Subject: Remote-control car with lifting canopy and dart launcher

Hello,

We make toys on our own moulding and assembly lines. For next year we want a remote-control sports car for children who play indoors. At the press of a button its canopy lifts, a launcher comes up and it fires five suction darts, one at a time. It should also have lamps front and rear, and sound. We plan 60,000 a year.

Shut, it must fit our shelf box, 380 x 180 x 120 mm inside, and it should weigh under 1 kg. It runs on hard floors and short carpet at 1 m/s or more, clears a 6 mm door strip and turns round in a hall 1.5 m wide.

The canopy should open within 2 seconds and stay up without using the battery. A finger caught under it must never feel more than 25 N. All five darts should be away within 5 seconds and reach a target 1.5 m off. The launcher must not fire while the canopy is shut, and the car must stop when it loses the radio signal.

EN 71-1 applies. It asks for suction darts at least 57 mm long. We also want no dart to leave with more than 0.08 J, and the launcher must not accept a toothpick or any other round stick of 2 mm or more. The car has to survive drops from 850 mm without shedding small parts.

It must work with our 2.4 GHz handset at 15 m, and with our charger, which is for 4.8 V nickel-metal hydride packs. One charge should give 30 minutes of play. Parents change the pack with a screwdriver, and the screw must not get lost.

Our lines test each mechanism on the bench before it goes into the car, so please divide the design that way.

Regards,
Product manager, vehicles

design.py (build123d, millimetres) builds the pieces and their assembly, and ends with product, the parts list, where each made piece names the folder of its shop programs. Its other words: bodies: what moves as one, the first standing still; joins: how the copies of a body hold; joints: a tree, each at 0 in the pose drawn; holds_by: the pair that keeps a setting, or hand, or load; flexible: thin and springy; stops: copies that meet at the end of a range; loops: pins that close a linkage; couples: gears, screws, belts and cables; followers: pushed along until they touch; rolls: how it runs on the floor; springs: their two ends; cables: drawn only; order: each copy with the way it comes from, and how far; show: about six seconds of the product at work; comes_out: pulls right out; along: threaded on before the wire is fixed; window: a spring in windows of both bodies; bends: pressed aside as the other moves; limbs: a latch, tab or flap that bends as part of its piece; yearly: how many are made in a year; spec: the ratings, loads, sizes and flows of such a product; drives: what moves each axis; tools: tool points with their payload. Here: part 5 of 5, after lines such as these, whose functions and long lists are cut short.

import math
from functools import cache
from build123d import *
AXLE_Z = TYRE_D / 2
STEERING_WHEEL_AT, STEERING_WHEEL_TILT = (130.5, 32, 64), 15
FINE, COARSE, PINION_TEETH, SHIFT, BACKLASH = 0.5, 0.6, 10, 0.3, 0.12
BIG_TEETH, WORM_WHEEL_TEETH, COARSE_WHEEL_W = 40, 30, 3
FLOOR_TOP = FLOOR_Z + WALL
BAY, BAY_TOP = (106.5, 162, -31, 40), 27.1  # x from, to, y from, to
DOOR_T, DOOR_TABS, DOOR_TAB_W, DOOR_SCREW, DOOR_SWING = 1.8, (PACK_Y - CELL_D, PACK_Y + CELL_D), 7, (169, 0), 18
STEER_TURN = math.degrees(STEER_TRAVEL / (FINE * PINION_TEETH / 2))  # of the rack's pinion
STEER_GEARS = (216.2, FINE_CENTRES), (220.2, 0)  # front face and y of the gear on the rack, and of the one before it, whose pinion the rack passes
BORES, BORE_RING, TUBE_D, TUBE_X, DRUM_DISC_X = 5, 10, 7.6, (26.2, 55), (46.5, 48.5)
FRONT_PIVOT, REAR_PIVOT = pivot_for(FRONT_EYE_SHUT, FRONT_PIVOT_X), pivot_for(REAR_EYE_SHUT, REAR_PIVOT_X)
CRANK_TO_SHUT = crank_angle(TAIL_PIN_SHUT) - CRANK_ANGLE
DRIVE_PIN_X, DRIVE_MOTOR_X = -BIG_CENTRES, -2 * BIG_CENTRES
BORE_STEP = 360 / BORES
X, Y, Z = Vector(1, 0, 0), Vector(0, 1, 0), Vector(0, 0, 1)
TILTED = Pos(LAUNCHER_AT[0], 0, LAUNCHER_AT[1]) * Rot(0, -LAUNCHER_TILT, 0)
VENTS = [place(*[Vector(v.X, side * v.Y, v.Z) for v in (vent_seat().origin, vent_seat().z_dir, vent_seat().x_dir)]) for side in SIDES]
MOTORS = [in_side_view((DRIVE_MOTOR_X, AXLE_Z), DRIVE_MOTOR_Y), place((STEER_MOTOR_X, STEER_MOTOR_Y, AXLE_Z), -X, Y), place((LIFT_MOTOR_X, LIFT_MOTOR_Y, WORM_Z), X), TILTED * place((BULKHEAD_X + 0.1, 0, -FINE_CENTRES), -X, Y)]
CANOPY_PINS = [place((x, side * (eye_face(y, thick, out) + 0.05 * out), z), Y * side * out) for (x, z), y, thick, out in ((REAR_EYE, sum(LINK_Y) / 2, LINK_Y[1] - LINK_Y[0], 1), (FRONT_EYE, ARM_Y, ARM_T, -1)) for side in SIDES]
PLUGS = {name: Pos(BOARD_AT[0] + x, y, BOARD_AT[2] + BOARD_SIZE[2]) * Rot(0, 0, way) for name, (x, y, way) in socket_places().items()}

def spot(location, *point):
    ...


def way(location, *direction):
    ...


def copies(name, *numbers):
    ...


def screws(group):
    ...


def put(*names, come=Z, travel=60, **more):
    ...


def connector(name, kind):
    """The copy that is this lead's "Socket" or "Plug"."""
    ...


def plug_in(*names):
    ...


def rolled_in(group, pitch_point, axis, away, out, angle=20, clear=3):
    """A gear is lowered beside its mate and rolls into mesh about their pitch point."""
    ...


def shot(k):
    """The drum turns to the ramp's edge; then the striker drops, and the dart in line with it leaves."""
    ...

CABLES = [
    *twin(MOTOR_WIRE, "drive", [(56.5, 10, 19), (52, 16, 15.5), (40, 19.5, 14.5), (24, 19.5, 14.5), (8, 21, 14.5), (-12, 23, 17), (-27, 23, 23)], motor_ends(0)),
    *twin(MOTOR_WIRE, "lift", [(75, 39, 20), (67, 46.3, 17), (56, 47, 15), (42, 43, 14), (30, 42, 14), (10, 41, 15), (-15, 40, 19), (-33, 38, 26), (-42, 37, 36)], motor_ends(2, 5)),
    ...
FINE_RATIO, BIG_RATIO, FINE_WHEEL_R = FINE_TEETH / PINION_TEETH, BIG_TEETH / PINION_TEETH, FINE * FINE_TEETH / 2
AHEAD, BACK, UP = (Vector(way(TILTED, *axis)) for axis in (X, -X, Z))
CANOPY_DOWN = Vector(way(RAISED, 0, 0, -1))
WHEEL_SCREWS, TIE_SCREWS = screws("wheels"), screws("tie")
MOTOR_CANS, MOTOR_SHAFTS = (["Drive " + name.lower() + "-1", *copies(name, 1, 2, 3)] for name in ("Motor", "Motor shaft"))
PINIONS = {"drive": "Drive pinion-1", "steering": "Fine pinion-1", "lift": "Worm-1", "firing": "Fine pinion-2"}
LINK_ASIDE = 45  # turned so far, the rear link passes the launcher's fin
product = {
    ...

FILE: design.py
    # The 130 motors give 0.0007 N m at their best, 0.0014 at 0.4 A and 0.0029 at stall on 4.8 V, and 10000 rpm unloaded; the 260 gives 0.0015 at its best and 0.0052 at 1.5 A.
    # A spur stage passes 90%, the worm 30%. At the tyres: 0.7 N rated and 2.5 N at stall. The clutches cap lift and fire at 0.08 and 0.2 N m.
    "drives": [
        {"joint": "drive", "by": ["Drive motor-1", "Drive motor shaft-1"], "rated": 0.019, "peak": 0.067, "speed": 3600},
        {"joint": "steer", "by": ["Motor-1", "Motor shaft-1"], "rated": 0.0058, "peak": 0.0115, "speed": 1400},
        {"joint": "lift", "by": ["Motor-2", "Motor shaft-2"], "rated": 0.06, "peak": 0.08, "speed": 150},
        {"joint": "fire", "by": ["Motor-3", "Motor shaft-3"], "rated": 0.1, "peak": 0.2, "speed": 220},
    ],
    "tools": [{"on": "Drum-1", "at": spot(TILTED, TUBE_X[1], 0, 0), "payload_kg": 0.007}],  # five darts
    "cables": CABLES,
    # Leads, with their plugs, are soldered to motors, switches, lamps and speaker before these go in. All twelve are plugged in while the board lies open.
    "order": [
        {"put": ["Chassis-1"]}, put("Door insert-1", come=-Z, travel=20),
        *[{"group": f"{name} motor", "steps": [{"put": [MOTOR_CANS[k], MOTOR_SHAFTS[k]]}, put(f"Capacitor-{k + 1}", come=way(MOTORS[k], 0, 0, -1), travel=8), put(pinion, come=way(MOTORS[k], 0, 0, 1), travel=15)]}
          for k, (name, pinion) in enumerate(PINIONS.items())],
        {"group": "drive gear", "steps": [{"put": ["Drive pin-1"]}, put("Drive gear-1", come=-Y, travel=20)]},
        {"group": "axle", "steps": [{"put": ["Rear axle-1"]}, put("Axle gear-1", come=-Y), put("Axle bush-1", come=Y, travel=20), put("Axle bush-2", come=-Y, travel=20), put("Rear hub-1", come=Y, travel=20), put("Rear hub-2", come=-Y, travel=20)]},
        put("@drive motor"), *[rolled_in(name, (x - COARSE * BIG_TEETH / 2, 0, AXLE_Z), -Y, X, Z) for name, x in (("@drive gear", DRIVE_PIN_X), ("@axle", 0))], put("Drive cover-1"), put(*screws("drive")),
        put("Trim knob-1"), put("Centring spring-1"), put("Knuckle left-1", "Knuckle right-1"), put("Tie rod-1"),
        *[{"group": name, "steps": [{"put": [f"Steering pin-{k}"]}, put(f"Fine gear-{k + 3}", come=X, travel=20)]} for k, name in enumerate(("rack gear", "steering gear"), 1)],
        put("@steering motor"), *[rolled_in(name, (x, y - FINE_WHEEL_R, AXLE_Z), X, Y, Z, 24) for name, (x, y) in zip(("@steering gear", "@rack gear"), STEER_GEARS[::-1])],
        put("Steering cover-1"), put(*screws("steering")),
        {"group": "board", "steps": [{"put": ["Board-1"]}, put(*[connector(name, "Socket") for name in PLUGS], travel=15)]},
        put("@board"), put(*screws("board")), put(*[f"Speaker {part}-1" for part in ("basket", "cone", "gasket", "terminals")]), put("Power switch-1", "Switch lever-1"),
        *plug_in("drive", "speaker", "steer", "switch", "battery"),
        {"group": "lift gearbox", "steps": [
            {"put": ["Lift case-1"]}, put(*copies("Lift pin", 1, 2), come=Y), put("Crank-1", come=-Y), put("Crank gear-1", come=Y), put("Lift gear-2", come=Y), put("@lift motor", come=Y), put("Lift gear-1", come=Y),
            put("Lift cover-1", come=Y), put(*screws("lift"), come=Y), put("Clutch spring-1", come=Y), put("Lift cam-1", come=Y), put(*screws("cam"), come=Y),
            put("Leaf switch-1", "Leaf blade-1", come=Y), put("Leaf switch-2", "Leaf blade-2", come=Y)]},
        {"group": "drum shaft", "steps": [{"put": ["Drum shaft-1"]}, put("Clutch hub-1", come=AHEAD)]},
        {"group": "drum", "steps": [
            {"put": ["Drum-1"]}, put("Drum spring-1", come=BACK), put("@drum shaft", come=BACK), put("Ramp wheel-1", come=BACK, travel=90), put(*screws("drum"), come=BACK, travel=30),
            put("Fine gear-1", come=BACK), put("Fine gear-3", come=BACK), put("Drum gear-1", come=BACK)]},
        {"group": "lay gears", "steps": [{"put": ["Lay pin-1"]}, put("Fine gear-2", come=BACK), put("Lay gear-1", come=BACK)]},
        {"group": "firing train", "steps": [{"put": ["@drum"]}, put("@lay gears", come=UP)]},  # their wheels overlap, so the two shafts go in together, one in each hand
        {"group": "striker", "steps": [{"put": ["Striker-1"]}, put("Striker spring-1", come=BACK, travel=15)]},
        {"group": "launcher", "steps": [
            {"put": ["Launcher left-1"]}, put("Leaf switch-3", "Leaf blade-3", come=-Y), put("@firing motor", come=-Y), rolled_in("@firing train", spot(TILTED, 0, 0, -FINE_WHEEL_R), AHEAD, UP, -Y, clear=1.2),
            put("@striker", come=-Y), put("Launcher right-1", come=-Y), put(*screws("launcher"), come=-Y), put("Muzzle ring-1", come=AHEAD)]},
        {"group": "turret", "steps": [  # built lying on the lift gearbox, one fit at a time
            {"put": ["@lift gearbox"]}, put("Lift rod-1", come=-Y), put("@launcher", come=-Y),
            put("Rear link-1", come=-Y, turn={"at": [REAR_PIVOT[0], 0, REAR_PIVOT[1]], "axis": [0, 1, 0], "angle": LINK_ASIDE}), put("Tail pin-1", come=-Y),
            put("Frame tie-1", come=-Y), put(TIE_SCREWS[0], come=Y), put("Side frame-1", come=-Y), put(TIE_SCREWS[1], come=-Y)]},
        put("@turret", travel=120), put(*screws("frames"), come=-Z), *plug_in("drum", "fire", "lift", "raised", "shut"),
        {"group": "grille", "steps": [{"put": ["Grille-1"]}, put("Head lens left-1", "Head lens right-1", come=-Z), put("Lamp-1", "Lamp-2", come=-Z)]},
        {"group": "body", "steps": [
            {"put": ["Body-1"]}, put("@grille", come=-Z), put("Lamp-3", "Lamp-4", come=X, travel=8), put("Tail lens left-1", "Tail lens right-1", come=-X), *[put(f"Vent {hand}-1", come=way(at, 0, 0, 1)) for hand, at in zip(("left", "right"), VENTS)],
            put("Rear window-1", "Deck panel-1"), put("Steering wheel-1", come=Vector(way(Rot(0, STEERING_WHEEL_TILT - 90, 0), 0, 0, 1)), travel=20)]},  # then the trim's pegs and the wheel's spigot are melted over from inside
        *plug_in("head lamps", "tail lamps"),  # the body lies beside the chassis
        {"put": ["Cockpit floor-1"], "path": [[0, 0, 3.2], [15, 0, 0], [0, 0, 4], [25, 0, 0], [0, 0, 10], [20, 0, 0], [0, 0, 60]]}, put(*screws("cockpit"), come=-Z),  # it slides in under the raised launcher
        put("@body", travel=130), put(*screws("body"), come=-Z),
        *[step for k, (hand, inward) in enumerate((("left", -Y), ("right", Y)), 1) for step in (
            {"group": f"{hand} arm", "steps": [{"put": [f"Arm post {hand}-1"]}, put(f"Lift arm-{k}", come=inward, travel=12), put(f"Arm pivot-{k}", come=inward, travel=12)]}, put(f"@{hand} arm"))],
        put(*screws("posts"), come=-Z),
        {"group": "canopy", "steps": [{"put": ["Canopy-1"]}, put("Glazing-1", come=CANOPY_DOWN), put(*copies("Mirror", 1, 2), come=-CANOPY_DOWN)]},
        put("@canopy", come=-CANOPY_DOWN), *[put(f"Canopy pin-{k}", come=way(at, 0, 0, 1), travel=10) for k, at in enumerate(CANOPY_PINS, 1)],  # squeezed in with pliers, as each link is swung between its eyes
        *[step for k, out in enumerate((Y, -Y, Y, -Y), 1) for step in ({"group": f"wheel {k}", "steps": [{"put": [f"Rim-{k}"]}, put(f"Tyre-{k}", come=-out, travel=25)]}, put(f"@wheel {k}", come=out), put(WHEEL_SCREWS[k - 1], come=out))],
        put("Battery-1", "Battery plug-1", come=-Z), {"group": "door", "steps": [{"put": ["Battery door-1"]}, put("Door screw retainer-1", travel=10)]},
        put("@door", come=Vector(way(Rot(0, DOOR_SWING, 0), 1, 0, 0)), turn={"at": [BAY[0], 0, FLOOR_TOP], "axis": [0, 1, 0], "angle": DOOR_SWING}), put("Door screw-1", come=-Z),
        *[put(f"Dart-{k + 1}", come=AHEAD, travel=50) for k in range(BORES)],
    ],
    "show": [
        {"move": {"lift": CRANK_TO_SHUT}, "seconds": 1.2},
        {"light": True, "move": {"drive": 360, "steer": STEER_TURN}, "seconds": 0.8},
        {"move": {"drive": 720, "steer": -STEER_TURN}, "seconds": 0.8},
        {"move": {"lift": 0, "steer": 0}, "seconds": 1.2},
        *shot(0), *shot(1), *shot(2),
        {"move": {"fire": 3 * BORE_STEP}, "seconds": 0.2},
    ],
    "spec": {"size": [345, 160, None], "grams": 720, "volts": 4.8},
}
